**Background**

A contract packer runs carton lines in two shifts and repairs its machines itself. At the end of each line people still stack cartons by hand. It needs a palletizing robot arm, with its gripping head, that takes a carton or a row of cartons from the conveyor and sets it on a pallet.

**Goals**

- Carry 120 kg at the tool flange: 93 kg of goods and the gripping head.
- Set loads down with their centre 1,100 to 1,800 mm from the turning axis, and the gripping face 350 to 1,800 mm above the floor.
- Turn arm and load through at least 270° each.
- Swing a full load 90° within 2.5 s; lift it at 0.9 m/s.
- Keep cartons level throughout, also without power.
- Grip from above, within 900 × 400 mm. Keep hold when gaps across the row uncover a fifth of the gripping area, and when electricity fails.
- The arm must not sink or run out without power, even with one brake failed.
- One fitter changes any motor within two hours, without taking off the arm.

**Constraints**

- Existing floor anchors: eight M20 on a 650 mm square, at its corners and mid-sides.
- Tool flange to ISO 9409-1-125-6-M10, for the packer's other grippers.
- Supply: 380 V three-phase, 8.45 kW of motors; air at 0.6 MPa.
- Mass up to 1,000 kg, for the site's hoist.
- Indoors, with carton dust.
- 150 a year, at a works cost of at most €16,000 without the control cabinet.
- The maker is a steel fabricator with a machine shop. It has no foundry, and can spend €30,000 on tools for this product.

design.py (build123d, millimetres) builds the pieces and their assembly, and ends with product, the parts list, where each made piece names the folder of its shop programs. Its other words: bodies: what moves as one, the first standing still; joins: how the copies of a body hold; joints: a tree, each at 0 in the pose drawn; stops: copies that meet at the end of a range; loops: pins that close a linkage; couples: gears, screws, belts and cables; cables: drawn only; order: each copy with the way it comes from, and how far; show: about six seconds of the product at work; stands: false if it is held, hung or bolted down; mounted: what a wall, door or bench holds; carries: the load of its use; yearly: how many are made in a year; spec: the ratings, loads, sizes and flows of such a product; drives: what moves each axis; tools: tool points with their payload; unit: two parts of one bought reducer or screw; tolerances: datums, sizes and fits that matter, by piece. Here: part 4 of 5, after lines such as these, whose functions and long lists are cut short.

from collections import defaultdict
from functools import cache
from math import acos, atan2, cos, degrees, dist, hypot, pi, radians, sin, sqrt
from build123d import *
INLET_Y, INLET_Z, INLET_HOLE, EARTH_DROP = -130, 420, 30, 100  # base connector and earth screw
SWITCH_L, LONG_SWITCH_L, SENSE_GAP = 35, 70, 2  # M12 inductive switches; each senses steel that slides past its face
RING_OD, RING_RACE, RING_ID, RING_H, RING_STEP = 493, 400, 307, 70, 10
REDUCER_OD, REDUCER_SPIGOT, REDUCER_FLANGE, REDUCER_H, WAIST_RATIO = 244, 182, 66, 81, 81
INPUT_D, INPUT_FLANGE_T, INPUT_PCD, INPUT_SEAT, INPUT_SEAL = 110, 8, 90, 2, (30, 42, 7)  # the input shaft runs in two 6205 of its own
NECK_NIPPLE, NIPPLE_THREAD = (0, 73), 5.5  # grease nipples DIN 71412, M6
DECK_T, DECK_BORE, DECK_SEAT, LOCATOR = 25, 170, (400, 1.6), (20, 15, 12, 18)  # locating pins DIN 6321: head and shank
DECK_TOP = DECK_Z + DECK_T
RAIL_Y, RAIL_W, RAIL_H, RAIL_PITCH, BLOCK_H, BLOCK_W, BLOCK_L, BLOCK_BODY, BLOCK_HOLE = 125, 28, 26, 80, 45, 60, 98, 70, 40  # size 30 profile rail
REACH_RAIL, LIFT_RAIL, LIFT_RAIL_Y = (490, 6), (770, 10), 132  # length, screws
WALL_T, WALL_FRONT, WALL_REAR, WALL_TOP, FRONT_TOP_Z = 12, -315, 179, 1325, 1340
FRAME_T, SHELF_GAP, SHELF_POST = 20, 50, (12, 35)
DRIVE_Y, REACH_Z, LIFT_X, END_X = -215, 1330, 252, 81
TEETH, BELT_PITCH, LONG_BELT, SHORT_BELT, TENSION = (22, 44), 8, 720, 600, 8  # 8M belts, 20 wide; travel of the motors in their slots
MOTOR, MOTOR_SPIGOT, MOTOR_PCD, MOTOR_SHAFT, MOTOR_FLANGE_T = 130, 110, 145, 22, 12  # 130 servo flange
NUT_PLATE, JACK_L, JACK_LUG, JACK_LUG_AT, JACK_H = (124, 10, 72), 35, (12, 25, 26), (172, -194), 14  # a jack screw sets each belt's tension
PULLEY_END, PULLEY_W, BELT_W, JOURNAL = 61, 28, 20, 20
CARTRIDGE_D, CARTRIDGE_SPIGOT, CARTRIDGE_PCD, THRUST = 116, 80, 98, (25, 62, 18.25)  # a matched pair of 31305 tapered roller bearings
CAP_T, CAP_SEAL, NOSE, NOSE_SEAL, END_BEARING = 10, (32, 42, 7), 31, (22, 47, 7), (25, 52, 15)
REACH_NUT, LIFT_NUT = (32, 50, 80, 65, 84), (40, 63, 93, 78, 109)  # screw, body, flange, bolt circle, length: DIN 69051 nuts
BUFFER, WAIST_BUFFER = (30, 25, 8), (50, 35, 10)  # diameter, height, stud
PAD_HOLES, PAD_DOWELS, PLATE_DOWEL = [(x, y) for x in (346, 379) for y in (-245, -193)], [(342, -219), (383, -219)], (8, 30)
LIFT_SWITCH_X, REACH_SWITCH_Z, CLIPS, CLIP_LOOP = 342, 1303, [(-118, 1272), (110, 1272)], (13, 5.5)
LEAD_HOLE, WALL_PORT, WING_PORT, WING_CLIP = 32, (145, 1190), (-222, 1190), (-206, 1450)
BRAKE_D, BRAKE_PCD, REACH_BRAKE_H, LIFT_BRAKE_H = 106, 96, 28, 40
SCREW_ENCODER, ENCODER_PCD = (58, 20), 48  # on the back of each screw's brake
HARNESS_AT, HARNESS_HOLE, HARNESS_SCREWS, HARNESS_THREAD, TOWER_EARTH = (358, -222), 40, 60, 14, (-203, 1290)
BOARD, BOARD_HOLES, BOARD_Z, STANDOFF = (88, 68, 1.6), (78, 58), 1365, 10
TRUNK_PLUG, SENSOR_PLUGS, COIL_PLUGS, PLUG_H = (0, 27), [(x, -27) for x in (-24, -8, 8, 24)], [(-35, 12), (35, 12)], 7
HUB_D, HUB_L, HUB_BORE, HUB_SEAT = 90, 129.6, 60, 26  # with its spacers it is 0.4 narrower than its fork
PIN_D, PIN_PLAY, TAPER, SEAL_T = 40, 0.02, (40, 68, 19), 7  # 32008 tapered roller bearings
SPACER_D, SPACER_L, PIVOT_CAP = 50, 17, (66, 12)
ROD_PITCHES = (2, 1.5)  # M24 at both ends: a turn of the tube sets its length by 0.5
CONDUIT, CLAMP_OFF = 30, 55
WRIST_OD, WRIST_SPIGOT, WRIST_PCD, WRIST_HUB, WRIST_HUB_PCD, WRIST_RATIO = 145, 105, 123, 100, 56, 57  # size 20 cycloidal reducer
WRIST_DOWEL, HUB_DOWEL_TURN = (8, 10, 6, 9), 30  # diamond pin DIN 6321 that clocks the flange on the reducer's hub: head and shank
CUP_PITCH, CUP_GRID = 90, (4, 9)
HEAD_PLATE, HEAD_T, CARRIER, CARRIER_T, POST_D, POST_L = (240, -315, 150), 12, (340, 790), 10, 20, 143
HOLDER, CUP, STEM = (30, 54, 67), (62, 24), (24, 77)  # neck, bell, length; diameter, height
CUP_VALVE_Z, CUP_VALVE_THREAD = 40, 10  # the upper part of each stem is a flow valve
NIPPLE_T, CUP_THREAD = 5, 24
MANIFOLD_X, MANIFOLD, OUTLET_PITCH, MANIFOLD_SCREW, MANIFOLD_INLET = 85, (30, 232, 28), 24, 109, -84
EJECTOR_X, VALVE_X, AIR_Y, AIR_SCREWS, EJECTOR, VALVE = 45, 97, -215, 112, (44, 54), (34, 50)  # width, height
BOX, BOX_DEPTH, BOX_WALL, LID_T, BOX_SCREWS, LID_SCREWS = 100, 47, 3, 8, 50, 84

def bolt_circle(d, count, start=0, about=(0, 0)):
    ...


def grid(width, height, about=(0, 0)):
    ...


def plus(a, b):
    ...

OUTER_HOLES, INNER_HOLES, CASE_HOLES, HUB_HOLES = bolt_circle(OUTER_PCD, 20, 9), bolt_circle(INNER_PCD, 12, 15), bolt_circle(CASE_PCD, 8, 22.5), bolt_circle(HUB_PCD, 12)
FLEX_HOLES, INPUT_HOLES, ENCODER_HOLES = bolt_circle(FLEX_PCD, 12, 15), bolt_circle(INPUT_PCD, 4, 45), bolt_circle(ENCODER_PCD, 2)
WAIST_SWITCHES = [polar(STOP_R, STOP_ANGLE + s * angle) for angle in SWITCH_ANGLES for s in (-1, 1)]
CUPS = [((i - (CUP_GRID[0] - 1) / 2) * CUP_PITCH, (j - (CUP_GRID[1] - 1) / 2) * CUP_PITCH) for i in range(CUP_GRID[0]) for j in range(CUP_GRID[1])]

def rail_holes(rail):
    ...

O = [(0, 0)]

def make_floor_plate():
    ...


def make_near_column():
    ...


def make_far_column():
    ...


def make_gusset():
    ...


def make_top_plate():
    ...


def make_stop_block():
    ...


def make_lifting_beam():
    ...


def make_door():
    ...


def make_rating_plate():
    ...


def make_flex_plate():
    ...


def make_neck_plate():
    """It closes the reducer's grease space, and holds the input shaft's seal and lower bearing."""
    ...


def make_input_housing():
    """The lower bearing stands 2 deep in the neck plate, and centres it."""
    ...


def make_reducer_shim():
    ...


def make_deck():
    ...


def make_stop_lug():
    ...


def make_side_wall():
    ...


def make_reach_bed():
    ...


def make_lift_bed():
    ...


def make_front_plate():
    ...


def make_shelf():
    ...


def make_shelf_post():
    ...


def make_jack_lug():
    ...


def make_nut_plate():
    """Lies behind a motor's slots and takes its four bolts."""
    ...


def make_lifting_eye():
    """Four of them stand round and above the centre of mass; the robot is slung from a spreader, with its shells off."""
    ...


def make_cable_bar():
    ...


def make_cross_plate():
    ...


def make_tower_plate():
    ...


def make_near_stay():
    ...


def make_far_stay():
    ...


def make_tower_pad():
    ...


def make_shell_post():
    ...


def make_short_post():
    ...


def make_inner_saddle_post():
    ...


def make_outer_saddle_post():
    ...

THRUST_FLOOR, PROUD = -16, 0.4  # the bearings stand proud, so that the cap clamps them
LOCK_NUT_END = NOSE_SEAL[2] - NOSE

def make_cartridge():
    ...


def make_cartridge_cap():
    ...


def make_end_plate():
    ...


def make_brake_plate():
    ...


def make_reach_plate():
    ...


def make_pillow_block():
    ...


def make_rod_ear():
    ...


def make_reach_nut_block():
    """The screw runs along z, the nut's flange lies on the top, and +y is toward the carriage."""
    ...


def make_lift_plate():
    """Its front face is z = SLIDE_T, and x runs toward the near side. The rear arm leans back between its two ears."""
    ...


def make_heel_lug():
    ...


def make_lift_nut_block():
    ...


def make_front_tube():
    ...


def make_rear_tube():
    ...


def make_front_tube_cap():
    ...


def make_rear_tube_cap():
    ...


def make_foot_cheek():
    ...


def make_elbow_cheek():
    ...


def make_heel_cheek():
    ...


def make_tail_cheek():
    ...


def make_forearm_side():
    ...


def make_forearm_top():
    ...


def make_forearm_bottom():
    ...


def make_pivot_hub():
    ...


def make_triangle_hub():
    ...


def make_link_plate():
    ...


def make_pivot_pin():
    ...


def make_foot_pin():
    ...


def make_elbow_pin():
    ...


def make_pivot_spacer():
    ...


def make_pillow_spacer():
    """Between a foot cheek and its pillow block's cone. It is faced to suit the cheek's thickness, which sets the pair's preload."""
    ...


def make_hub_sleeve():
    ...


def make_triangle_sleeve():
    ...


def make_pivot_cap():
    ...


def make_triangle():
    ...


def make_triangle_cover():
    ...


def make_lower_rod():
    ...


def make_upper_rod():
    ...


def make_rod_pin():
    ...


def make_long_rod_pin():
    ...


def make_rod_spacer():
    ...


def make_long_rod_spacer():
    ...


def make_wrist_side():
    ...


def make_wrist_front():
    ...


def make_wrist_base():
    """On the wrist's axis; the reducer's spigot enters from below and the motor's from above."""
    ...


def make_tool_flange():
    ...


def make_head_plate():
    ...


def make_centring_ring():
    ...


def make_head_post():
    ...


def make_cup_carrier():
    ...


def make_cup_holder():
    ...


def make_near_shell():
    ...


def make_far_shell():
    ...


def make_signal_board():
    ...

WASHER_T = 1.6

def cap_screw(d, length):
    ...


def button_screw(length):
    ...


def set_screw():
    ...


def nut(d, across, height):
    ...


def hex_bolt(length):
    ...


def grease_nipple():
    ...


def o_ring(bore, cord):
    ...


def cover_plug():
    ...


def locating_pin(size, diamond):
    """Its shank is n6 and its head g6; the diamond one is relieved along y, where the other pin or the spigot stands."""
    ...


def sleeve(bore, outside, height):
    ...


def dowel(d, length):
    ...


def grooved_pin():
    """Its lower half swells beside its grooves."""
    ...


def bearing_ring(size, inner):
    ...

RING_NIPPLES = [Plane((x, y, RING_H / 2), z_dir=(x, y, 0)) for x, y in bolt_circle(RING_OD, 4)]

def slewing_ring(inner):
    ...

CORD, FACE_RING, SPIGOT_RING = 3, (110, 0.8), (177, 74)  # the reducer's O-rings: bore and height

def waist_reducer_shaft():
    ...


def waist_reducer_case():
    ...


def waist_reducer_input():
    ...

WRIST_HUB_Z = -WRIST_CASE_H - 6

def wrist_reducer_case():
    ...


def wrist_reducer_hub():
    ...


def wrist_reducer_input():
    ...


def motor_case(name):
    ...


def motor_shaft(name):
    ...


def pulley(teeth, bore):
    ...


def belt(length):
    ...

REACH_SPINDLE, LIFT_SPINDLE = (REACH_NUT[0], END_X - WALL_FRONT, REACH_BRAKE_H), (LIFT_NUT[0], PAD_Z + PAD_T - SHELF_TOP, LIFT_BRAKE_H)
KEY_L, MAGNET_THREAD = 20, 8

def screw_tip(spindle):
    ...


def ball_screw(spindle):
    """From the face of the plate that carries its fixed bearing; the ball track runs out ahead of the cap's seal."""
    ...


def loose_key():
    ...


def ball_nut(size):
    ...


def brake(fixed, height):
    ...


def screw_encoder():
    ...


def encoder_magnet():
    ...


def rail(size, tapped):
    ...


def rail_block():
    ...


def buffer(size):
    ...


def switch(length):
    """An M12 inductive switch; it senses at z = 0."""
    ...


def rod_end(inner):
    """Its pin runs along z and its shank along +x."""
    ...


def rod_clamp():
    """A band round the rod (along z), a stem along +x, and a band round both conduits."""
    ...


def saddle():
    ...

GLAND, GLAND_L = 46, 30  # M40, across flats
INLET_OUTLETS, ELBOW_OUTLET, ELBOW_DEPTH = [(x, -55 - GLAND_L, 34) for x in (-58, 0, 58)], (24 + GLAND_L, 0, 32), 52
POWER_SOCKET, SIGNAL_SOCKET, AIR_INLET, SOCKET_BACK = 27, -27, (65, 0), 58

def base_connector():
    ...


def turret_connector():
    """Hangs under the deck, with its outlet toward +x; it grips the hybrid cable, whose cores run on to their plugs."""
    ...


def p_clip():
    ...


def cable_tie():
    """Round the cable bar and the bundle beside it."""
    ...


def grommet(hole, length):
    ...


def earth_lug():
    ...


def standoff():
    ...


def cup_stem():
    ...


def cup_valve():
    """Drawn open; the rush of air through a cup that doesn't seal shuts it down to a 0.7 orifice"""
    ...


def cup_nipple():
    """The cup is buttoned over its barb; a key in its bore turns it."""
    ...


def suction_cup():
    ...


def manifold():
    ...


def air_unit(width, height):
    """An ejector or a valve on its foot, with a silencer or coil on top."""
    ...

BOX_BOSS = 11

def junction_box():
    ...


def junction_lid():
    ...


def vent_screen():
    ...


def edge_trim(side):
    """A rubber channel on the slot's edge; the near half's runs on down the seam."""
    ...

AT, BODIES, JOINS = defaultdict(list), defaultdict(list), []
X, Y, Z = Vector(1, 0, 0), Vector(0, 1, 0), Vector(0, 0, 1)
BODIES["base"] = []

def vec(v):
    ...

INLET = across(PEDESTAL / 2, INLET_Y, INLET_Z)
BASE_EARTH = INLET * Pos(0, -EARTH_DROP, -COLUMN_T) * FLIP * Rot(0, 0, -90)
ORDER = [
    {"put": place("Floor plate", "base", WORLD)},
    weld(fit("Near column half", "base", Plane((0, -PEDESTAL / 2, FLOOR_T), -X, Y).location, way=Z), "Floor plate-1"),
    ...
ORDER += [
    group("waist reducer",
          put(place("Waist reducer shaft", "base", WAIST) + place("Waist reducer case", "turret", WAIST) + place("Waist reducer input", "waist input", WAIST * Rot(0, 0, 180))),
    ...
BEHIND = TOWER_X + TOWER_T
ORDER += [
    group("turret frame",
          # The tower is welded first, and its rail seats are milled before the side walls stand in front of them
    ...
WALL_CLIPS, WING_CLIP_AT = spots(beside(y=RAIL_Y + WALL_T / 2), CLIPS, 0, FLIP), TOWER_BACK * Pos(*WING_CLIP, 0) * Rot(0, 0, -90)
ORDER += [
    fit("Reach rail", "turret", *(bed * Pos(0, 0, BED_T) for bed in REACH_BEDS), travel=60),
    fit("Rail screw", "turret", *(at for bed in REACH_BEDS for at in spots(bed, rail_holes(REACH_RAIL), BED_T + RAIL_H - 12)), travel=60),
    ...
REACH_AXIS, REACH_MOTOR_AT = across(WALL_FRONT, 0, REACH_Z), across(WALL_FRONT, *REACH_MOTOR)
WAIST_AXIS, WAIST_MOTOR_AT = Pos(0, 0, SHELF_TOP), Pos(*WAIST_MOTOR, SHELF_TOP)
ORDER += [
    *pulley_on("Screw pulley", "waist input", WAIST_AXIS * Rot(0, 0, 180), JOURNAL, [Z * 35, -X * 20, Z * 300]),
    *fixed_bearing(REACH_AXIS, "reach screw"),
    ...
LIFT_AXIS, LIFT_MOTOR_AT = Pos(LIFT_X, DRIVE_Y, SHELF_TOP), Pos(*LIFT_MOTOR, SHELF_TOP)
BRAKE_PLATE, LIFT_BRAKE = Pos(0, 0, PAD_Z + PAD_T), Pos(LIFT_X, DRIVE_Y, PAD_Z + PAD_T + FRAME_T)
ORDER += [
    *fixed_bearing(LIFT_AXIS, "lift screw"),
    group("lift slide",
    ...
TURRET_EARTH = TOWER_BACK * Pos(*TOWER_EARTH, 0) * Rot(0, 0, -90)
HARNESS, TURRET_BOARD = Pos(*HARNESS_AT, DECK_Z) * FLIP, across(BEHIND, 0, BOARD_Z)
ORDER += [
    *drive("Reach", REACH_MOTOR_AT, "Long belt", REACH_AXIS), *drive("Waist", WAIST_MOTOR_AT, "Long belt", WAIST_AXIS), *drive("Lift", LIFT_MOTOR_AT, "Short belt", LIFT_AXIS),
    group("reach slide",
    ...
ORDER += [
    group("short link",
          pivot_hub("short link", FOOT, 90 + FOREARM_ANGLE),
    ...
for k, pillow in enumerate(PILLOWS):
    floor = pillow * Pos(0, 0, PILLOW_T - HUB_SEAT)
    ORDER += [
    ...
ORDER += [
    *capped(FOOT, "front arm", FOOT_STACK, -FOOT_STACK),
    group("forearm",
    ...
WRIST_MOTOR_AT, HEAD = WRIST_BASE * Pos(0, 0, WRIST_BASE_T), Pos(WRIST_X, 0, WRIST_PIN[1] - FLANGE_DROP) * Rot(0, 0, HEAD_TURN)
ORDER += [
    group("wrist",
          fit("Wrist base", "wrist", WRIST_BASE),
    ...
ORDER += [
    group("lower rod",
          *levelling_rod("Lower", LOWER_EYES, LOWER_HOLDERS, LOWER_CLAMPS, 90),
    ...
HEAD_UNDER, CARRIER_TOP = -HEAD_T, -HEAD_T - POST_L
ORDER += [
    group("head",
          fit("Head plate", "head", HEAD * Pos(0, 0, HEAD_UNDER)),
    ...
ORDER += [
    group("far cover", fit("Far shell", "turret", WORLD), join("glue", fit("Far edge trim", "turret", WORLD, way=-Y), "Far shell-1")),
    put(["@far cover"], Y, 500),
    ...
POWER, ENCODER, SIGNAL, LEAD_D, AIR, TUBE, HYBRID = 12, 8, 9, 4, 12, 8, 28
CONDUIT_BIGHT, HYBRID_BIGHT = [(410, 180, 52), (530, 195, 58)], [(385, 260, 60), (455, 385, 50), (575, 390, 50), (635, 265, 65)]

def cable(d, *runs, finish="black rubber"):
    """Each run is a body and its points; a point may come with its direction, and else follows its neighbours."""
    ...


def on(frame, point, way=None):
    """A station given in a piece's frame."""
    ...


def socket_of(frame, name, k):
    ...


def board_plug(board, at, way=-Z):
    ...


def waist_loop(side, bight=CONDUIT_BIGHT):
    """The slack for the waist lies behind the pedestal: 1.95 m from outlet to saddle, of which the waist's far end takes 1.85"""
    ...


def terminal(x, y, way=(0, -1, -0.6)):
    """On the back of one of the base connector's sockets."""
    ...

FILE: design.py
for x, y in CUPS:
    s, row, outer = x / abs(x), y / CUP_PITCH, abs(x) > CUP_PITCH
    top, port = on(HEAD, (x, y, CARRIER_TOP + STEM[1]), -Z), s * (MANIFOLD_X + MANIFOLD[0] / 2 + 3) if outer else -s * (MANIFOLD_X - MANIFOLD[0] / 2 - 3)
    start = on(HEAD, (port, row * OUTLET_PITCH, HEAD_UNDER - 18), X * s)
    if outer:
        bow = [on(HEAD, (s * (140 + 9 * abs(row)), 0.55 * y, -28 + 13 * abs(row))), on(HEAD, (x + s * 4, y - 4 * row, -42 + 4 * abs(row)))] * (row != 0)
    else:
        bow = [on(HEAD, (s * (3 * abs(row) - 12), 0.5 * y, -31 + 4 * s)), on(HEAD, (x - s * 9, y - 7 * row, -42 + 8 * (row > 2) * row))] * (row != 0)
    if not outer and y < HEAD_PLATE[1]:  # under the junction box, into an elbow
        bow, top = [bow[0], on(HEAD, (s * 20, y + 70, -76))], on(HEAD, (x, y + 7, CARRIER_TOP + STEM[1] - 7), -Y)
    cable(TUBE, ("head", start, *bow, top))

# A hybrid cable feeds the turret; from its connector the lines run under the lift carriage to the motors
cable(HYBRID, ("base", terminal(28, POWER_SOCKET, (0.4, -0.6, -1)), on(INLET * Pos(0, GLAND_L + 6, 0), INLET_OUTLETS[2], -Y), on(INLET, INLET_OUTLETS[2], -Y)), *waist_loop(CONDUIT + 17, HYBRID_BIGHT), ("turret", (520, -152, 810), (498, -200, 950), on(HARNESS, ELBOW_OUTLET, -X), on(HARNESS * Pos(-GLAND_L, 0, 0), ELBOW_OUTLET, -X)))
DECK_PORT = Vector(*HARNESS_AT, DECK_TOP)


def from_elbow(port):
    return [port - Z * (DECK_T + ELBOW_DEPTH), Z], [port, Z]


for lane, (name, frame) in enumerate((("Lift", LIFT_MOTOR_AT), ("Waist", WAIST_MOTOR_AT), ("Reach", REACH_MOTOR_AT))):
    for k, d in enumerate((POWER, ENCODER)):
        y, low, riser, plug = -253 - 12 * lane, 1184 + 13 * k, 180 + 13 * k, socket_of(frame, name, k)
        port, high = DECK_PORT + Vector(11 * k - 8, 12.5 - 12.5 * lane, 0), 1440 + 13 * (lane + k)
        over = [[(riser - 42, y, high), -X], [(plug[0].X + 45, (y + plug[0].Y) / 2, high), -X]] if lane else [[((riser + plug[0].X) / 2, (y + plug[0].Y) / 2, high), -X]]
        cable(d, ("turret", *from_elbow(port), [port + Z * 62, Z], [(300, y, low), -X], [(riser + 42, y, low), -X], [(riser, y, low + 42), Z], [(riser, y, 1392), Z], *over, plug), finish=("#d86a1c rubber", "grey rubber")[k])

# The turret's board takes the slides' four limit switches; the screws' brakes and encoders are wired straight to the cabinet
BACK_BOARD = TURRET_BOARD * Pos(0, 0, STANDOFF)


def to_board(plug, lane):
    """Round the far edge of the tower to a sensor plug."""
    end = board_plug(BACK_BOARD, plug)
    return [[(BEHIND - 15, 191, 1285 + 6 * lane), X], [(BEHIND + 20, 157, 1285 + 6 * lane), -Y], end[0] + Vector(20, 30, -22), end]


def through_wing(x, y, off):
    """Up from the deck's port and out through the tower's wing."""
    port = DECK_PORT + Vector(x, y, 0)
    return [*from_elbow(port), [port + Z * 85, Z], [(BEHIND, WING_PORT[0] + y * 0.8, WING_PORT[1] + off), X]]


TRUNK_END = board_plug(BACK_BOARD, TRUNK_PLUG)
cable(SIGNAL, ("turret", *through_wing(13, 0, 0), (428, -205, 1215), (436, -185, 1290), (440, -70, 1385), TRUNK_END[0] + Vector(28, -24, 8), TRUNK_END), finish="grey rubber")
cable(5, ("turret", *through_wing(13, 10, 0), (414, -205, 1212), on(TURRET_EARTH, (24, 0, 3.5), -X)), finish="green-yellow rubber")
LEAD_OUTLETS = ((BRAKE_D / 2, -11), (SCREW_ENCODER[0] / 2, 10))  # of a brake and its encoder: radius, and height from the brake's back
for k, (r, z) in enumerate(LEAD_OUTLETS):
    clip = on(WING_CLIP_AT, (0, 2 - 4 * k - CLIP_LOOP[0], CLIP_LOOP[1]), -X)
    top = on(LIFT_BRAKE, (r, 4 * k - 2, LIFT_BRAKE_H + z), -X)
    cable(LEAD_D, ("turret", *through_wing(13 - 3 * k, -8 - 5 * k, 2), (415, -228 - 5 * k, 1215), clip, [(402, top[0].Y, 1772 + 8 * k), Z], [(372, top[0].Y, 1808 + 8 * k), -X], top), finish="grey rubber")
    port, (x, low), end = DECK_PORT + Vector(-17, 6 - 12 * k, 0), plus(WALL_PORT, (0, 5 * k - 2)), Vector(END_X + FRAME_T + REACH_BRAKE_H + z, 0, REACH_Z)
    cable(LEAD_D, ("turret", *from_elbow(port), [port + Z * 75, Z], [(308, -262, 1173), -X], [(222, -243, 1180 + 5 * k), (-1, 0.4, 0)], [(184, -190, low), Y], [(x, -135, low), Y], [(x, -95, low), Y],
                   [(end.X, -45, 1215 + 5 * k), (0, 0.6, 0.8)], [end + Vector(0, -0.34 * r, -0.94 * r), (0, 0.34, 0.94)]), finish="grey rubber")


def switch_tails(name, length, first, last):
    return [on(at, (0, 0, -length), -Z) for at in AT[name][first:last]]


for lane, tail in enumerate(switch_tails("Long limit switch", LONG_SWITCH_L, 0, 2)):
    clips = [on(at, (0, 2 - 4 * lane - CLIP_LOOP[0], CLIP_LOOP[1]), X) for at in WALL_CLIPS[lane:]]
    cable(LEAD_D, ("turret", tail, [tail[0] + Vector(16, 14, -5), X], *clips, (160, 165, 1285 + 6 * lane), [(205, 191, 1285 + 6 * lane), X], *to_board(SENSOR_PLUGS[lane], lane)), finish="grey rubber")
for lane, tail in enumerate(switch_tails("Limit switch", SWITCH_L, len(WAIST_SWITCHES), None), 2):
    toward = 1 if tail[0].Z < BOARD_Z else -1
    cable(LEAD_D, ("turret", tail, [tail[0] + Vector(0, 15, 16 * toward), Z * toward], [(345, 199, 1285 + 6 * lane - 35 * toward), Z * toward], *to_board(SENSOR_PLUGS[lane], lane)), finish="grey rubber")
cable(5, ("base", terminal(-25, POWER_SOCKET, -Z), on(INLET, (-8, 0, 5), -Z), on(INLET, (-8, 0, -10), -Z), on(INLET, (-3, -35, -26)), on(BASE_EARTH, (24, 0, 3.5), -X)), finish="green-yellow rubber")
for tail, (y, z) in zip(switch_tails("Limit switch", SWITCH_L, 0, len(WAIST_SWITCHES)), grid(6, 6, (4, 0))):  # the waist's four run down inside the pedestal
    cable(LEAD_D, ("base", tail, [tail[0] - Z * 40, -Z], [(225 - z, INLET_Y + y, INLET_Z + 75), -Z], on(INLET, (y, z, -12), Z), on(INLET, (y, z, 5), Z), terminal(y + 15, z + SIGNAL_SOCKET, Z)), finish="grey rubber")

if __name__ == "__main__":
    assembly = Compound(children=[
        *[at * make_floor_plate() for at in AT["Floor plate"]],  # Floor plate
        *[at * make_near_column() for at in AT["Near column half"]],  # Near column half
        *[at * make_far_column() for at in AT["Far column half"]],  # Far column half
        *[at * make_gusset() for at in AT["Gusset"]],  # Gusset
        *[at * make_lifting_beam() for at in AT["Lifting beam"]],  # Lifting beam
        *[at * make_top_plate() for at in AT["Top plate"]],  # Top plate
        *[at * make_stop_block() for at in AT["Stop block"]],  # Stop block
        *[at * make_door() for at in AT["Door"]],  # Door
        *[at * make_rating_plate() for at in AT["Rating plate"]],  # Rating plate
        *[at * make_flex_plate() for at in AT["Flex plate"]],  # Flex plate
        *[at * make_neck_plate() for at in AT["Neck plate"]],  # Neck plate
        *[at * make_input_housing() for at in AT["Input housing"]],  # Input housing
        *[at * make_reducer_shim() for at in AT["Reducer shim"]],  # Reducer shim
        *[at * make_deck() for at in AT["Deck"]],  # Deck
        *[at * make_stop_lug() for at in AT["Stop lug"]],  # Stop lug
        *[at * make_side_wall() for at in AT["Side wall"]],  # Side wall
        *[at * make_cross_plate() for at in AT["Cross plate"]],  # Cross plate
        *[at * make_reach_bed() for at in AT["Reach rail bed"]],  # Reach rail bed
        *[at * make_lift_bed() for at in AT["Lift rail bed"]],  # Lift rail bed
        *[at * make_front_plate() for at in AT["Front plate"]],  # Front plate
        *[at * make_tower_plate() for at in AT["Tower plate"]],  # Tower plate
        *[at * make_near_stay() for at in AT["Near stay"]],  # Near stay
        *[at * make_far_stay() for at in AT["Far stay"]],  # Far stay
        *[at * make_shelf_post() for at in AT["Shelf post"]],  # Shelf post
        *[at * make_shelf() for at in AT["Motor shelf"]],  # Motor shelf
        *[at * make_jack_lug() for at in AT["Jack lug"]],  # Jack lug
        *[at * make_cable_bar() for at in AT["Cable bar"]],  # Cable bar
        *[at * make_tower_pad() for at in AT["Tower pad"]],  # Tower pad
        *[at * make_lifting_eye() for at in AT["Lifting eye"]],  # Lifting eye
        *[at * make_shell_post() for at in AT["Shell post"]],  # Shell post
        *[at * make_short_post() for at in AT["Short shell post"]],  # Short shell post
        *[at * make_inner_saddle_post() for at in AT["Inner saddle post"]],  # Inner saddle post
        *[at * make_outer_saddle_post() for at in AT["Outer saddle post"]],  # Outer saddle post
        *[at * make_nut_plate() for at in AT["Nut plate"]],  # Nut plate
        *[at * make_cartridge() for at in AT["Bearing cartridge"]],  # Bearing cartridge
        *[at * make_cartridge_cap() for at in AT["Cartridge cap"]],  # Cartridge cap
        *[at * make_end_plate() for at in AT["End plate"]],  # End plate
        *[at * make_brake_plate() for at in AT["Brake plate"]],  # Brake plate
        *[at * make_reach_nut_block() for at in AT["Reach nut block"]],  # Reach nut block
        *[at * make_reach_plate() for at in AT["Reach plate"]],  # Reach plate
        *[at * make_pillow_block() for at in AT["Pillow block"]],  # Pillow block
        *[at * make_rod_ear() for at in AT["Rod ear"]],  # Rod ear
        *[at * make_lift_plate() for at in AT["Lift plate"]],  # Lift plate
        *[at * make_heel_lug() for at in AT["Heel lug"]],  # Heel lug
        *[at * make_lift_nut_block() for at in AT["Lift nut block"]],  # Lift nut block
        *[at * make_pivot_hub() for at in AT["Pivot hub"]],  # Pivot hub
        *[at * make_link_plate() for at in AT["Link plate"]],  # Link plate
        *[at * make_front_tube() for at in AT["Front tube"]],  # Front tube
        *[at * make_front_tube_cap() for at in AT["Front tube cap"]],  # Front tube cap
        *[at * make_foot_cheek() for at in AT["Foot cheek"]],  # Foot cheek
        *[at * make_elbow_cheek() for at in AT["Elbow cheek"]],  # Elbow cheek
        *[at * make_rear_tube() for at in AT["Rear tube"]],  # Rear tube
        *[at * make_rear_tube_cap() for at in AT["Rear tube cap"]],  # Rear tube cap
        *[at * make_heel_cheek() for at in AT["Heel cheek"]],  # Heel cheek
        *[at * make_tail_cheek() for at in AT["Tail cheek"]],  # Tail cheek
        *[at * make_forearm_side() for at in AT["Forearm side"]],  # Forearm side
        *[at * make_forearm_top() for at in AT["Forearm top"]],  # Forearm top
        *[at * make_forearm_bottom() for at in AT["Forearm bottom"]],  # Forearm bottom
        *[at * make_pivot_pin() for at in AT["Pivot pin"]],  # Pivot pin
        *[at * make_foot_pin() for at in AT["Foot pin"]],  # Foot pin
        *[at * make_elbow_pin() for at in AT["Elbow pin"]],  # Elbow pin
        *[at * make_pivot_spacer() for at in AT["Pivot spacer"]],  # Pivot spacer
        *[at * make_pillow_spacer() for at in AT["Pillow spacer"]],  # Pillow spacer
        *[at * make_hub_sleeve() for at in AT["Hub sleeve"]],  # Hub sleeve
        *[at * make_triangle_sleeve() for at in AT["Triangle sleeve"]],  # Triangle sleeve
        *[at * make_pivot_cap() for at in AT["Pivot cap"]],  # Pivot cap
        *[at * make_triangle() for at in AT["Triangle"]],  # Triangle
        *[at * make_triangle_hub() for at in AT["Triangle hub"]],  # Triangle hub
        *[at * make_triangle_cover() for at in AT["Triangle cover"]],  # Triangle cover
        *[at * make_lower_rod() for at in AT["Lower rod"]],  # Lower rod
        *[at * make_upper_rod() for at in AT["Upper rod"]],  # Upper rod
        *[at * make_rod_pin() for at in AT["Rod pin"]],  # Rod pin
        *[at * make_long_rod_pin() for at in AT["Long rod pin"]],  # Long rod pin
        *[at * make_rod_spacer() for at in AT["Rod spacer"]],  # Rod spacer
        *[at * make_long_rod_spacer() for at in AT["Long rod spacer"]],  # Long rod spacer
        *[at * make_wrist_base() for at in AT["Wrist base"]],  # Wrist base
        *[at * make_wrist_front() for at in AT["Wrist front"]],  # Wrist front
        *[at * make_wrist_side() for at in AT["Wrist side"]],  # Wrist side
        *[at * make_tool_flange() for at in AT["Tool flange"]],  # Tool flange
        *[at * make_head_plate() for at in AT["Head plate"]],  # Head plate
        *[at * make_centring_ring() for at in AT["Centring ring"]],  # Centring ring
        *[at * make_head_post() for at in AT["Head post"]],  # Head post
        *[at * make_cup_carrier() for at in AT["Cup carrier"]],  # Cup carrier
        *[at * make_cup_holder() for at in AT["Cup holder"]],  # Cup holder
        *[at * make_near_shell() for at in AT["Near shell"]],  # Near shell
        *[at * make_far_shell() for at in AT["Far shell"]],  # Far shell
        *[at * make_signal_board() for at in AT["Signal board"]],  # Signal board
        *[at * cap_screw(6, 16) for at in AT["Connector screw, thread lock"]],  # Connector screw, thread lock
        *[at * cap_screw(12, 25) for at in AT["Reducer shaft screw"]],  # Reducer shaft screw
        *[at * cap_screw(10, 20) for at in AT["Flex plate screw"]],  # Flex plate screw
        *[at * cap_screw(16, 80) for at in AT["Slewing ring screw"]],  # Slewing ring screw
        *[at * cap_screw(12, 35) for at in AT["Neck screw"]],  # Neck screw
        *[at * cap_screw(6, 16) for at in AT["Input housing screw, thread lock"]],  # Input housing screw, thread lock
        *[at * cap_screw(16, 40) for at in AT["Deck screw"]],  # Deck screw
        *[at * cap_screw(8, 30) for at in AT["Rail screw"]],  # Rail screw
        *[at * cap_screw(8, 40) for at in AT["Lift rail screw"]],  # Lift rail screw
        *[at * cap_screw(8, 45) for at in AT["Cartridge screw"]],  # Cartridge screw
        *[at * cap_screw(8, 30) for at in AT["Nut screw, thread lock"]],  # Nut screw, thread lock
        *[at * cap_screw(8, 35) for at in AT["End plate screw"]],  # End plate screw
        *[at * cap_screw(8, 20) for at in AT["Block screw, thread lock"]],  # Block screw, thread lock
        *[at * cap_screw(10, 25) for at in AT["Nut block screw, thread lock"]],  # Nut block screw, thread lock
        *[at * cap_screw(12, 35) for at in AT["Pivot screw, thread lock"]],  # Pivot screw, thread lock
        *[at * cap_screw(10, 40) for at in AT["Brake plate screw"]],  # Brake plate screw
        *[at * cap_screw(5, 55) for at in AT["Brake screw"]],  # Brake screw
        *[at * cap_screw(5, 40) for at in AT["Reach brake screw"]],  # Reach brake screw
        *[at * cap_screw(3, 25) for at in AT["Encoder screw"]],  # Encoder screw
        *[at * cap_screw(8, 45) for at in AT["Motor bolt"]],  # Motor bolt
        *[at * cap_screw(3, 8) for at in AT["Board screw"]],  # Board screw
        *[at * cap_screw(5, 12) for at in AT["Clip screw"]],  # Clip screw
        *[at * cap_screw(6, 16) for at in AT["Cover screw"]],  # Cover screw
        *[at * cap_screw(6, 50) for at in AT["Wrist reducer screw"]],  # Wrist reducer screw
        *[at * cap_screw(5, 25) for at in AT["Wrist motor screw"]],  # Wrist motor screw
        *[at * cap_screw(8, 20) for at in AT["Flange screw, thread lock"]],  # Flange screw, thread lock
        *[at * cap_screw(12, 25) for at in AT["Rod screw, thread lock"]],  # Rod screw, thread lock
        *[at * cap_screw(6, 10) for at in AT["Earth screw"]],  # Earth screw
        *[at * cap_screw(10, 30) for at in AT["Head screw, thread lock"]],  # Head screw, thread lock
        *[at * cap_screw(5, 35) for at in AT["Manifold screw, thread lock"]],  # Manifold screw, thread lock
        *[at * cap_screw(4, 12) for at in AT["Air unit screw"]],  # Air unit screw
        *[at * cap_screw(5, 12) for at in AT["Box screw"]],  # Box screw
        *[at * button_screw(16) for at in AT["Shell screw, locking patch"]],  # Shell screw, locking patch
        *[at * button_screw(16) for at in AT["Saddle screw, locking patch"]],  # Saddle screw, locking patch
        *[at * button_screw(12) for at in AT["Door screw"]],  # Door screw
        *[at * button_screw(10) for at in AT["Blanking screw"]],  # Blanking screw
        *[at * button_screw(8) for at in AT["Grease outlet screw, thread sealant"]],  # Grease outlet screw, thread sealant
        *[at * set_screw() for at in AT["Pulley set screw, thread lock"]],  # Pulley set screw, thread lock
        *[at * hex_bolt(JACK_L) for at in AT["Jack screw, locking patch"]],  # Jack screw, locking patch
        *[at * nut(12, 18, 6) for at in AT["Switch nut"]],  # Switch nut
        *[at * nut(24, 36, 12) for at in AT["Rod lock nut"]],  # Rod lock nut
        *[at * nut(24, 36, 12) for at in AT["Fine rod lock nut"]],  # Fine rod lock nut
        *[at * sleeve(13, 35, 5) for at in AT["Rod washer"]],  # Rod washer
        *[at * sleeve(6.4, 18, WASHER_T) for at in AT["Shell washer"]],  # Shell washer
        *[at * earth_lug() for at in AT["Earth lug"]],  # Earth lug
        *[at * loose_key() for at in AT["Parallel key"]],  # Parallel key
        *[at * locating_pin(LOCATOR, False) for at in AT["Deck dowel"]],  # Deck dowel
        *[at * locating_pin(LOCATOR, True) for at in AT["Diamond deck dowel"]],  # Diamond deck dowel
        *[at * dowel(*PLATE_DOWEL) for at in AT["Plate dowel"]],  # Plate dowel
        *[at * locating_pin(WRIST_DOWEL, True) for at in AT["Wrist dowel"]],  # Wrist dowel
        *[at * grooved_pin() for at in AT["Head dowel"]],  # Head dowel
        *[at * grease_nipple() for at in AT["Grease nipple"]],  # Grease nipple
        *[at * slewing_ring(False) for at in AT["Slewing ring outer"]],  # Slewing ring outer
        *[at * slewing_ring(True) for at in AT["Slewing ring inner"]],  # Slewing ring inner
        *[at * waist_reducer_shaft() for at in AT["Waist reducer shaft"]],  # Waist reducer shaft
        *[at * waist_reducer_case() for at in AT["Waist reducer case"]],  # Waist reducer case
        *[at * waist_reducer_input() for at in AT["Waist reducer input"]],  # Waist reducer input
        *[at * o_ring(FACE_RING[0], CORD) for at in AT["Reducer shaft O-ring"]],  # Reducer shaft O-ring
        *[at * o_ring(SPIGOT_RING[0], CORD) for at in AT["Reducer case O-ring"]],  # Reducer case O-ring
        *[at * wrist_reducer_case() for at in AT["Wrist reducer case"]],  # Wrist reducer case
        *[at * wrist_reducer_hub() for at in AT["Wrist reducer hub"]],  # Wrist reducer hub
        *[at * wrist_reducer_input() for at in AT["Wrist reducer input"]],  # Wrist reducer input
        *[at * motor_case("Waist") for at in AT["Waist motor"]],  # Waist motor
        *[at * motor_shaft("Waist") for at in AT["Waist motor shaft"]],  # Waist motor shaft
        *[at * motor_case("Reach") for at in AT["Reach motor"]],  # Reach motor
        *[at * motor_shaft("Reach") for at in AT["Reach motor shaft"]],  # Reach motor shaft
        *[at * motor_case("Lift") for at in AT["Lift motor"]],  # Lift motor
        *[at * motor_shaft("Lift") for at in AT["Lift motor shaft"]],  # Lift motor shaft
        *[at * motor_case("Wrist") for at in AT["Wrist motor"]],  # Wrist motor
        *[at * motor_shaft("Wrist") for at in AT["Wrist motor shaft"]],  # Wrist motor shaft
        *[at * pulley(TEETH[0], MOTOR_SHAFT) for at in AT["Motor pulley"]],  # Motor pulley
        *[at * pulley(TEETH[1], JOURNAL) for at in AT["Screw pulley"]],  # Screw pulley
        *[at * belt(LONG_BELT) for at in AT["Long belt"]],  # Long belt
        *[at * belt(SHORT_BELT) for at in AT["Short belt"]],  # Short belt
        *[at * ball_screw(REACH_SPINDLE) for at in AT["Reach screw"]],  # Reach screw
        *[at * ball_nut(REACH_NUT) for at in AT["Reach nut"]],  # Reach nut
        *[at * ball_screw(LIFT_SPINDLE) for at in AT["Lift screw"]],  # Lift screw
        *[at * ball_nut(LIFT_NUT) for at in AT["Lift nut"]],  # Lift nut
        *[at * sleeve(25, 38, 7) for at in AT["Screw lock nut"]],  # Screw lock nut
        *[at * brake(True, LIFT_BRAKE_H) for at in AT["Screw brake"]],  # Screw brake
        *[at * brake(False, LIFT_BRAKE_H) for at in AT["Screw brake disc"]],  # Screw brake disc
        *[at * brake(True, REACH_BRAKE_H) for at in AT["Reach brake"]],  # Reach brake
        *[at * brake(False, REACH_BRAKE_H) for at in AT["Reach brake disc"]],  # Reach brake disc
        *[at * screw_encoder() for at in AT["Screw encoder"]],  # Screw encoder
        *[at * encoder_magnet() for at in AT["Encoder magnet, thread lock"]],  # Encoder magnet, thread lock
        *[at * bearing_ring(TAPER, True) for at in AT["Pivot bearing inner ring"]],  # Pivot bearing inner ring
        *[at * bearing_ring(TAPER, False) for at in AT["Pivot bearing outer ring"]],  # Pivot bearing outer ring
        *[at * bearing_ring(THRUST, True) for at in AT["Screw bearing inner ring"]],  # Screw bearing inner ring
        *[at * bearing_ring(THRUST, False) for at in AT["Screw bearing outer ring"]],  # Screw bearing outer ring
        *[at * bearing_ring(END_BEARING, True) for at in AT["End bearing inner ring"]],  # End bearing inner ring
        *[at * bearing_ring(END_BEARING, False) for at in AT["End bearing outer ring"]],  # End bearing outer ring
        *[at * sleeve(SPACER_D, TAPER[1], SEAL_T) for at in AT["Pivot seal"]],  # Pivot seal
        *[at * sleeve(SPACER_D, HUB_BORE, SEAL_T) for at in AT["Pillow seal"]],  # Pillow seal
        *[at * sleeve(*CAP_SEAL) for at in AT["Cap seal"]],  # Cap seal
        *[at * sleeve(*NOSE_SEAL) for at in AT["Nose seal"]],  # Nose seal
        *[at * sleeve(*INPUT_SEAL) for at in AT["Input seal"]],  # Input seal
        *[at * cover_plug() for at in AT["Cover plug"]],  # Cover plug
        *[at * rail(REACH_RAIL, False) for at in AT["Reach rail"]],  # Reach rail
        *[at * rail(LIFT_RAIL, True) for at in AT["Lift rail"]],  # Lift rail
        *[at * rail_block() for at in AT["Rail block"]],  # Rail block
        *[at * buffer(BUFFER) for at in AT["Slide buffer"]],  # Slide buffer
        *[at * buffer(WAIST_BUFFER) for at in AT["Waist buffer"]],  # Waist buffer
        *[at * switch(SWITCH_L) for at in AT["Limit switch"]],  # Limit switch
        *[at * switch(LONG_SWITCH_L) for at in AT["Long limit switch"]],  # Long limit switch
        *[at * p_clip() for at in AT["Cable clip"]],  # Cable clip
        *[at * cable_tie() for at in AT["Cable tie"]],  # Cable tie
        *[at * grommet(HARNESS_HOLE + 8, FRAME_T) for at in AT["Shelf grommet"]],  # Shelf grommet
        *[at * grommet(LEAD_HOLE, WALL_T) for at in AT["Lead grommet"]],  # Lead grommet
        *[at * vent_screen() for at in AT["Vent screen"]],  # Vent screen
        *[at * rod_end(False) for at in AT["Rod end"]],  # Rod end
        *[at * rod_end(False) for at in AT["Fine rod end"]],  # Fine rod end
        *[at * rod_end(True) for at in AT["Fine rod end ring"]],  # Fine rod end ring
        *[at * rod_end(True) for at in AT["Rod end ring"]],  # Rod end ring
        *[at * rod_clamp() for at in AT["Rod clamp"]],  # Rod clamp
        *[at * saddle() for at in AT["Conduit saddle"]],  # Conduit saddle
        *[at * base_connector() for at in AT["Base connector"]],  # Base connector
        *[at * turret_connector() for at in AT["Turret connector"]],  # Turret connector

        *[at * standoff() for at in AT["Board standoff"]],  # Board standoff
        *[at * cup_stem() for at in AT["Cup stem"]],  # Cup stem
        *[at * cup_valve() for at in AT["Cup valve"]],  # Cup valve
        *[at * cup_nipple() for at in AT["Cup nipple"]],  # Cup nipple
        *[at * suction_cup() for at in AT["Suction cup"]],  # Suction cup
        *[at * manifold() for at in AT["Manifold"]],  # Manifold
        *[at * air_unit(*EJECTOR) for at in AT["Vacuum ejector"]],  # Vacuum ejector
        *[at * air_unit(*VALVE) for at in AT["Air valve"]],  # Air valve
        *[at * air_unit(*VALVE) for at in AT["Blow-off valve"]],  # Blow-off valve
        *[at * junction_box() for at in AT["Junction box"]],  # Junction box
        *[at * junction_lid() for at in AT["Junction box lid"]],  # Junction box lid
        *[at * edge_trim(-1) for at in AT["Near edge trim"]],  # Near edge trim
        *[at * edge_trim(1) for at in AT["Far edge trim"]],  # Far edge trim
    ])

ORANGE, BLACK, OXIDE = "#e2701c paint", "#161719 paint", "blackened steel"
S235, S355, C45, ALLOY, ALU = "mild steel S235", "structural steel S355", "steel C45", "alloy steel 42CrMo4", "aluminium 6061-T6"
COARSE = {3: 0.5, 4: 0.7, 5: 0.8, 6: 1, 8: 1.25, 10: 1.5, 12: 1.75}
SLEWING = "slewing ring bearing 010.25.400, four-point contact, sealed, 307 x 493 x 70, inner ring tapped to order"
WAIST_REDUCER, WRIST_REDUCER = "cycloidal reducer RV-110E, 81:1, 1078 N m, with output seal and long input gear, its end machined", "cycloidal reducer RV-20E, 57:1, 167 N m, with output bearing and seal"
REACH_SCREW, LIFT_SCREW = "ball screw 32 x 10 with flange nut, ends machined", "ball screw 40 x 10 with six-circuit flange nut, ends machined"
BRAKES = {"Reach": "spring-applied brake 25 N m, 24 V 22 W", "Lift": "spring-applied brake 40 N m, 24 V 30 W"}
SUCTION_CUP = "bellows suction cup 62 mm, silicone, on a hollow M12 nipple with thread sealant"
ROD_END, FINE_ROD_END = (f"sealed ball bearing rod end 25, M24x{pitch}" for pitch in ROD_PITCHES)
SERVOS = {"Waist": "AC servo motor 2.4 kW, 7.7 N m, 3000 rpm, 17-bit absolute encoder, thermal protector, 24 V brake 16 N m", "Reach": "AC servo motor 1.5 kW, 6 N m, 2500 rpm, 17-bit absolute encoder, thermal protector, 24 V brake 16 N m",
          "Lift": "AC servo motor 3.8 kW, 15 N m, 2500 rpm, 17-bit absolute encoder, thermal protector, 24 V brake 16 N m", "Wrist": "AC servo motor 0.75 kW, 2.4 N m, 3000 rpm, 17-bit absolute encoder, thermal protector, 24 V brake 3.2 N m"}


def made(folder, material, finish, **more):
    return {"folder": folder, "material": material, "finish": finish, **more}


def unit(name, grams, finish="steel", **more):
    return {"bought": name, "grams": grams, "finish": finish, "material": "steel", **more}


def seal(bore, outside, width, grams):
    return unit(f"radial shaft seal {bore} x {outside} x {width}, NBR", grams, "black rubber", material="rubber NBR")


def taps(points, d, mouth, end, pitch=None):
    return [{"male": False, "d": d, "pitch": pitch or COARSE[d], "from": [x, y, mouth], "to": [x, y, end]} for x, y in points]


def stud(d, root, tip, pitch=None):
    return [{"male": True, "d": d, "pitch": pitch or COARSE[d], "from": [0, 0, root], "to": [0, 0, tip]}]


def shank(pitch):
    return [{"male": True, "d": 24, "pitch": pitch, "from": [36, 0, 0], "to": [94, 0, 0]}]


def set_screw_thread(bore):
    return [{"male": False, "d": 5, "pitch": COARSE[5], "from": [bore / 2 + 12.5, 0, PULLEY_W / 2], "to": [bore / 2 + 2.8, 0, PULLEY_W / 2]}]


def at_pin(pin, y=0):
    return [pin[0], y, pin[1]]


def in_cup(z):
    return vec((HEAD * Pos(*CUPS[0], CARRIER_TOP + z)).position)


def hinge(name, on, moves, at, axis=(0, 1, 0), **more):
    return {"name": name, "type": "hinge", "on": on, "moves": moves, "at": list(at), "axis": list(axis), **more}


def loop(one, other, pin, y=0):
    return {"between": [one, other], "at": at_pin(pin, y), "axis": [0, 1, 0]}


def screw_threads(spindle):
    """For the lock nut, and for the encoder's magnet."""
    return stud(25, THRUST_FLOOR + 1, LOCK_NUT_END, 1.5) + taps(O, 6, screw_tip(spindle), screw_tip(spindle) - MAGNET_THREAD - 2)


product = {
    "name": "Four-axis pantograph palletizing robot arm with suction head",
    "yearly": 150,
    "pieces": {
        "Floor plate": made("floor_plate", S235, BLACK),
        "Near column half": made("near_column", S235, BLACK),
        "Far column half": made("far_column", S235, BLACK),
        "Gusset": made("gusset", S235, BLACK),
        "Lifting beam": made("lifting_beam", S235, BLACK),
        "Top plate": made("top_plate", S235, BLACK),
        "Stop block": made("stop_block", S355, BLACK),
        "Door": made("door", S235, BLACK),
        "Rating plate": made("rating_plate", "aluminium 5052-H32", "aluminium"),
        "Flex plate": made("flex_plate", S355, OXIDE),
        "Neck plate": made("neck_plate", S355, BLACK),
        "Input housing": made("input_housing", C45, OXIDE),
        "Reducer shim": made("reducer_shim", "steel DC01", "steel"),
        "Deck": made("deck", S355, ORANGE),
        "Stop lug": made("stop_lug", S355, ORANGE),
        "Side wall": made("side_wall", S235, ORANGE),
        "Cross plate": made("cross_plate", S235, ORANGE),
        "Reach rail bed": made("reach_bed", S235, ORANGE),
        "Lift rail bed": made("lift_bed", S235, ORANGE),
        "Front plate": made("front_plate", S235, ORANGE),
        "Tower plate": made("tower_plate", S235, ORANGE),
        "Near stay": made("near_stay", S355, ORANGE),
        "Far stay": made("far_stay", S235, ORANGE),
        "Shelf post": made("shelf_post", S235, ORANGE),
        "Motor shelf": made("shelf", S355, ORANGE),
        "Jack lug": made("jack_lug", S235, ORANGE),
        "Cable bar": made("cable_bar", S235, ORANGE),
        "Tower pad": made("tower_pad", S235, ORANGE),
        "Lifting eye": made("lifting_eye", S355, ORANGE),
        "Shell post": made("shell_post", S235, ORANGE),
        "Short shell post": made("short_post", S235, ORANGE),
        "Inner saddle post": made("inner_saddle_post", S235, ORANGE),
        "Outer saddle post": made("outer_saddle_post", S235, ORANGE),
        "Nut plate": made("nut_plate", S235, OXIDE),
        "Bearing cartridge": made("cartridge", C45, OXIDE),
        "Cartridge cap": made("cartridge_cap", C45, OXIDE),
        "End plate": made("end_plate", S235, OXIDE),
        "Brake plate": made("brake_plate", S235, OXIDE),
        "Reach nut block": made("reach_nut_block", C45, OXIDE),
        "Reach plate": made("reach_plate", S355, OXIDE),
        "Pillow block": made("pillow_block", S355, OXIDE),
        "Rod ear": made("rod_ear", S355, OXIDE),
        "Lift plate": made("lift_plate", S355, ORANGE),
        "Heel lug": made("heel_lug", S355, ORANGE),
        "Lift nut block": made("lift_nut_block", S355, ORANGE),
        "Pivot hub": made("pivot_hub", S355, BLACK),
        "Link plate": made("link_plate", S355, BLACK),
        "Front tube": made("front_tube", S355, ORANGE),
        "Front tube cap": made("front_tube_cap", S355, ORANGE),
        "Foot cheek": made("foot_cheek", S355, ORANGE),
        "Elbow cheek": made("elbow_cheek", S355, ORANGE),
        "Rear tube": made("rear_tube", S355, ORANGE),
        "Rear tube cap": made("rear_tube_cap", S355, ORANGE),
        "Heel cheek": made("heel_cheek", S355, ORANGE),
        "Tail cheek": made("tail_cheek", S355, ORANGE),
        "Forearm side": made("forearm_side", S355, BLACK),
        "Forearm top": made("forearm_top", S355, BLACK),
        "Forearm bottom": made("forearm_bottom", S355, BLACK),
        "Pivot pin": made("pivot_pin", ALLOY, "steel"),
        "Foot pin": made("foot_pin", ALLOY, "steel"),
        "Elbow pin": made("elbow_pin", ALLOY, "steel"),
        "Pivot spacer": made("pivot_spacer", C45, OXIDE),
        "Pillow spacer": made("pillow_spacer", C45, OXIDE),
        "Hub sleeve": made("hub_sleeve", C45, OXIDE),
        "Triangle sleeve": made("triangle_sleeve", C45, OXIDE),
        "Pivot cap": made("pivot_cap", C45, ORANGE),
        "Triangle": made("triangle", S355, ORANGE),
        "Triangle hub": made("triangle_hub", S355, ORANGE),
        "Triangle cover": made("triangle_cover", S235, ORANGE),
        "Lower rod": made("lower_rod", S355, ORANGE),
        "Upper rod": made("upper_rod", S355, "zinc steel"),
        "Rod pin": made("rod_pin", ALLOY, OXIDE),
        "Long rod pin": made("long_rod_pin", ALLOY, OXIDE),
        "Rod spacer": made("rod_spacer", C45, OXIDE),
        "Long rod spacer": made("long_rod_spacer", C45, ORANGE),
        "Wrist base": made("wrist_base", S355, ORANGE),
        "Wrist front": made("wrist_front", S355, ORANGE),
        "Wrist side": made("wrist_side", S355, ORANGE),
        "Tool flange": made("tool_flange", C45, ORANGE),
        "Head plate": made("head_plate", ALU, "aluminium"),
        "Centring ring": made("centring_ring", ALU, "aluminium"),
        "Head post": made("head_post", ALU, "aluminium"),
        "Cup carrier": made("cup_carrier", ALU, "aluminium"),
        "Cup holder": made("cup_holder", "acetal (POM)", "#e4e0d0 plastic"),
        "Near shell": made("near_shell", "ABS", ORANGE, inside="black plastic"),
        "Far shell": made("far_shell", "ABS", ORANGE, inside="black plastic"),
        "Signal board": made("signal_board", "FR4", "green plastic"),
        "Connector screw, thread lock": {"bought": "ISO4762 M6x16", "finish": OXIDE},
        "Reducer shaft screw": {"bought": "ISO4762 M12x25", "finish": OXIDE},
        "Flex plate screw": {"bought": "ISO4762 M10x20", "finish": OXIDE},
        "Slewing ring screw": {"bought": "ISO4762 M16x80", "finish": OXIDE},
        "Neck screw": {"bought": "ISO4762 M12x35", "finish": OXIDE},
        "Input housing screw, thread lock": {"bought": "ISO4762 M6x16", "finish": OXIDE},
        "Deck screw": {"bought": "ISO4762 M16x40", "finish": OXIDE},
        "Rail screw": {"bought": "ISO4762 M8x30", "finish": OXIDE},
        "Lift rail screw": {"bought": "ISO4762 M8x40", "finish": OXIDE},
        "Cartridge screw": {"bought": "ISO4762 M8x45", "finish": OXIDE},
        "Nut screw, thread lock": {"bought": "ISO4762 M8x30", "finish": OXIDE},
        "End plate screw": {"bought": "ISO4762 M8x35", "finish": OXIDE},
        "Block screw, thread lock": {"bought": "ISO4762 M8x20", "finish": OXIDE},
        "Nut block screw, thread lock": {"bought": "ISO4762 M10x25", "finish": OXIDE},
        "Pivot screw, thread lock": {"bought": "ISO4762 M12x35", "finish": OXIDE},
        "Brake plate screw": {"bought": "ISO4762 M10x40", "finish": OXIDE},
        "Brake screw": {"bought": "ISO4762 M5x55", "finish": OXIDE},
        "Reach brake screw": {"bought": "ISO4762 M5x40", "finish": OXIDE},
        "Encoder screw": {"bought": "ISO4762 M3x25", "finish": OXIDE},
        "Motor bolt": {"bought": "ISO4762 M8x45", "finish": OXIDE},
        "Board screw": {"bought": "ISO4762 M3x8", "finish": OXIDE},
        "Clip screw": {"bought": "ISO4762 M5x12", "finish": OXIDE},
        "Cover screw": {"bought": "ISO4762 M6x16", "finish": OXIDE},
        "Wrist reducer screw": {"bought": "ISO4762 M6x50", "finish": OXIDE},
        "Wrist motor screw": {"bought": "ISO4762 M5x25", "finish": OXIDE},
        "Flange screw, thread lock": {"bought": "ISO4762 M8x20", "finish": OXIDE},
        "Rod screw, thread lock": {"bought": "ISO4762 M12x25", "finish": OXIDE},
        "Earth screw": {"bought": "ISO4762 M6x10", "finish": OXIDE},
        "Head screw, thread lock": {"bought": "ISO4762 M10x30", "finish": OXIDE},
        "Manifold screw, thread lock": {"bought": "ISO4762 M5x35", "finish": OXIDE},
        "Air unit screw": {"bought": "ISO4762 M4x12", "finish": OXIDE},
        "Box screw": {"bought": "ISO4762 M5x12", "finish": OXIDE},
        "Shell screw, locking patch": {"bought": "ISO7380 M6x16"},
        "Saddle screw, locking patch": {"bought": "ISO7380 M6x16"},
        "Door screw": {"bought": "ISO7380 M6x12"},
        "Blanking screw": {"bought": "ISO7380 M6x10"},
        "Grease outlet screw, thread sealant": {"bought": "ISO7380 M6x8"},
        "Pulley set screw, thread lock": {"bought": "ISO4026 M5x10"},
        "Jack screw, locking patch": {"bought": f"ISO4017 M8x{JACK_L}", "finish": OXIDE},
        "Switch nut": {"bought": "ISO4035 M12x1"},
        "Rod lock nut": {"bought": "ISO4035 M24x2"},
        "Fine rod lock nut": {"bought": "ISO4035 M24x1.5"},
        "Rod washer": unit("heavy washer DIN 6340, 13 x 35 x 5", 32, OXIDE),
        "Shell washer": unit("large washer ISO 7093, 6", 3, OXIDE),
        "Earth lug": unit("ring terminal 6 mm2, for an M6 earth stud", 3, "tin", material="copper"),
        "Parallel key": unit("parallel key DIN 6885 B, 6 x 6 x 20", 6),
        "Deck dowel": unit("locating pin DIN 6321 B, 20 x 15, round", 50),
        "Diamond deck dowel": unit("locating pin DIN 6321 C, 20 x 15, diamond", 40),
        "Plate dowel": {"bought": "ISO2338 8x30"},
        "Wrist dowel": unit("locating pin DIN 6321 C, 8 x 10, diamond", 5),
        "Head dowel": unit("grooved pin ISO 8745, 10 x 24", 14),
        "Grease nipple": unit("grease nipple DIN 71412 A, M6", 3, "zinc steel", threads=stud(6, 0, -NIPPLE_THREAD)),
        "Slewing ring outer": unit(SLEWING, 21000, BLACK, threads=[{"male": False, "d": 6, "pitch": COARSE[6], "from": vec(face.origin), "to": vec(face.offset(-10).origin)} for face in RING_NIPPLES]),
        "Slewing ring inner": unit(SLEWING, 16000, BLACK, threads=taps(INNER_HOLES, 12, RING_H, RING_H - 30)),
        "Waist reducer shaft": unit(WAIST_REDUCER, 9500, threads=taps(HUB_HOLES, 12, 0, 24)),
        "Waist reducer case": unit(WAIST_REDUCER, 7000, threads=taps(CASE_HOLES, 12, REDUCER_FLANGE, 40)),
        "Waist reducer input": unit(WAIST_REDUCER, 1000),
        "Reducer shaft O-ring": {"bought": "ORING 110x3"},
        "Reducer case O-ring": {"bought": "ORING 177x3"},
        "Wrist reducer case": unit(WRIST_REDUCER, 2400, ORANGE),
        "Wrist reducer hub": unit(WRIST_REDUCER, 2100, threads=taps(bolt_circle(WRIST_HUB_PCD, 6), 8, WRIST_HUB_Z, WRIST_HUB_Z + 15)),
        "Wrist reducer input": unit(WRIST_REDUCER, 200),
        "Waist motor": unit(SERVOS["Waist"], 8800, BLACK),
        "Waist motor shaft": unit(SERVOS["Waist"], 2100),
        "Reach motor": unit(SERVOS["Reach"], 6600, BLACK),
        "Reach motor shaft": unit(SERVOS["Reach"], 1500),
        "Lift motor": unit(SERVOS["Lift"], 11200, BLACK),
        "Lift motor shaft": unit(SERVOS["Lift"], 2800),
        "Wrist motor": unit(SERVOS["Wrist"], 3000, BLACK),
        "Wrist motor shaft": unit(SERVOS["Wrist"], 600),
        "Motor pulley": unit("timing pulley 22-8M-20, bore 22 with keyway", 400, threads=set_screw_thread(MOTOR_SHAFT)),
        "Screw pulley": unit("timing pulley 44-8M-20, flanged, bore 20 with keyway", 700, "aluminium", material="aluminium", threads=set_screw_thread(JOURNAL)),
        "Long belt": unit("toothed belt 720-8M-20, 8 mm pitch", 85, "black rubber", material="rubber"),
        "Short belt": unit("toothed belt 600-8M-20, 8 mm pitch", 70, "black rubber", material="rubber"),
        "Reach screw": unit(REACH_SCREW, 2500, threads=screw_threads(REACH_SPINDLE)),
        "Reach nut": unit(REACH_SCREW, 1000),
        "Lift screw": unit(LIFT_SCREW, 5800, threads=screw_threads(LIFT_SPINDLE)),
        "Lift nut": unit(LIFT_SCREW, 1900),
        "Screw lock nut": unit("shaft lock nut KM5, M25x1.5, self-locking", 28, threads=taps(O, 25, 0, 7, 1.5)),
        "Screw brake": unit(BRAKES["Lift"], 2000, "zinc steel", threads=taps(ENCODER_HOLES, 3, LIFT_BRAKE_H, LIFT_BRAKE_H - 8)),
        "Screw brake disc": unit(BRAKES["Lift"], 320),
        "Reach brake": unit(BRAKES["Reach"], 1300, "zinc steel", threads=taps(ENCODER_HOLES, 3, REACH_BRAKE_H, REACH_BRAKE_H - 8)),
        "Reach brake disc": unit(BRAKES["Reach"], 250),
        "Screw encoder": unit("bearingless magnetic encoder 58 x 20, 1024 lines, 24 V 40 mA", 110, "aluminium", material="aluminium"),
        "Encoder magnet, thread lock": unit("magnet screw M6 for a bearingless encoder", 8, threads=stud(6, 0, -MAGNET_THREAD)),
        "Pivot bearing inner ring": unit("tapered roller bearing 32008, 40 x 68 x 19", 170),
        "Pivot bearing outer ring": unit("tapered roller bearing 32008, 40 x 68 x 19", 110),
        "Screw bearing inner ring": unit("tapered roller bearing 31305, 25 x 62 x 18.25, of a matched pair", 150),
        "Screw bearing outer ring": unit("tapered roller bearing 31305, 25 x 62 x 18.25, of a matched pair", 110),
        "End bearing inner ring": unit("ball bearing 6205-2RS, 25 x 52 x 15", 55),
        "End bearing outer ring": unit("ball bearing 6205-2RS, 25 x 52 x 15", 75),
        "Pivot seal": seal(SPACER_D, TAPER[1], SEAL_T, 15),
        "Pillow seal": seal(SPACER_D, HUB_BORE, SEAL_T, 8),
        "Cap seal": seal(*CAP_SEAL, 6),
        "Nose seal": seal(*NOSE_SEAL, 12),
        "Input seal": seal(*INPUT_SEAL, 7),
        "Cover plug": unit("blanking plug for a 20 hole, NBR", 2, "black rubber", material="rubber NBR"),
        "Reach rail": unit("profile rail HGR30, size 30, 490 long", 2200),
        "Lift rail": unit("profile rail HGR30T, size 30, 770 long, tapped from below", 3550, threads=taps(rail_holes(LIFT_RAIL), 8, 0, 15)),
        "Rail block": unit("profile rail block HGH30CA, size 30, with wipers", 880, threads=taps(grid(BLOCK_HOLE, BLOCK_HOLE), 8, BLOCK_H, BLOCK_H - 11)),
        "Slide buffer": unit("polyurethane buffer 30 x 25, stud M8", 35, "#c9b060 plastic", threads=stud(8, 0, -12)),
        "Waist buffer": unit("polyurethane buffer 50 x 35, stud M10", 115, "#c9b060 plastic", threads=stud(10, 0, -12)),
        "Limit switch": unit("inductive proximity switch M12x1 x 35, 4 mm range, PNP, normally closed, 24 V 10 mA", 25, "nickel", threads=stud(12, 0, -SWITCH_L, 1)),
        "Long limit switch": unit("inductive proximity switch M12x1 x 70, 4 mm range, PNP, normally closed, 24 V 10 mA", 40, "nickel", threads=stud(12, 0, -LONG_SWITCH_L, 1)),
        "Cable clip": unit("P-clip 8 mm, for an M5 screw", 4, "zinc steel"),
        "Cable tie": unit("cable tie 4.8 x 200", 1, "black plastic", material="PA6"),
        "Shelf grommet": unit("rubber grommet sleeve for a 48 hole", 12, "black rubber", material="rubber EPDM"),
        "Lead grommet": unit("rubber grommet sleeve for a 32 hole", 6, "black rubber", material="rubber EPDM"),
        "Vent screen": unit("woven wire mesh, stainless, 2 mm opening, with a border of 0.5 mm foam tape", 90, "#55565a paint", material="stainless steel 304"),
        "Rod end": unit(ROD_END, 480, ORANGE, threads=shank(ROD_PITCHES[0])),
        "Fine rod end": unit(FINE_ROD_END, 480, ORANGE, threads=shank(ROD_PITCHES[1])),
        "Fine rod end ring": unit(FINE_ROD_END, 130),
        "Rod end ring": unit(ROD_END, 130),
        "Rod clamp": unit("stand-off band clip, 32 rod to two 30 conduits", 90, "zinc steel"),
        "Conduit saddle": unit("twin saddle clip for two 30 conduits", 50, "zinc steel"),
        "Base connector": unit("terminal housing with two size 24B sockets (16 x 40 A and earth at 400 V; 108 x 10 A), three M40 glands and an air inlet", 2600, "dark grey paint", material="aluminium"),
        "Turret connector": unit("flanged elbow with an M40 cable gland and strain relief", 450, "dark grey paint", material="aluminium"),
        "Board standoff": unit("hexagon spacer M3 x 10, male and female", 2, "brass", threads=stud(3, 0, -6) + taps(O, 3, STANDOFF, STANDOFF - 7)),
        "Cup stem": unit("rigid hollow stem M12 for suction cups, with thread sealant", 62, "#77786c paint", material="aluminium", threads=stud(12, -8, -CARRIER_T - CUP_THREAD) + taps(O, 12, CUP_VALVE_Z, CUP_VALVE_Z - CUP_VALVE_THREAD - 2)),
        "Cup valve": unit("vacuum-saving check valve M12, 0.7 orifice, with strainer, 8 mm push-in fitting and thread sealant", 28, "#77786c paint", material="aluminium", threads=stud(12, 0, -CUP_VALVE_THREAD)),
        "Cup nipple": unit(SUCTION_CUP, 16, "aluminium", material="aluminium", threads=stud(12, NIPPLE_T, NIPPLE_T + CUP_THREAD)),
        "Suction cup": unit(SUCTION_CUP, 25, "#cdb48a rubber", material="silicone"),
        "Manifold": unit("vacuum manifold, 18 push-in outlets of 8 mm", 420, "dark grey paint", material="aluminium"),
        "Vacuum ejector": unit("multistage vacuum ejector 200 l/min, with filter, non-return valve, blow-off port and vacuum switch 24 V 20 mA", 450, "grey paint", material="aluminium"),
        "Air valve": unit("solenoid valve 3/2, normally open, 24 V 2 W", 280, "grey paint", material="aluminium"),
        "Blow-off valve": unit("solenoid valve 2/2, normally closed, 24 V 2 W", 280, "grey paint", material="aluminium"),
        "Junction box": unit("junction box 100 x 100 x 55, ABS, with gland", 110, "#d5d6d8 plastic", material="ABS", threads=taps(grid(LID_SCREWS, LID_SCREWS), 4, BOX_DEPTH, BOX_DEPTH - 10) + taps(grid(*BOARD_HOLES), 3, BOX_BOSS, BOX_WALL)),
        "Junction box lid": unit("lid of the junction box 100 x 100, ABS", 45, "#d5d6d8 plastic", material="ABS"),
        "Near edge trim": unit("rubber edge trim for 5 mm panels, 2.2 m", 190, "black rubber", material="rubber EPDM"),
        "Far edge trim": unit("rubber edge trim for 5 mm panels, 1.6 m", 130, "black rubber", material="rubber EPDM"),
    },
    "bodies": BODIES,
    "joins": JOINS,
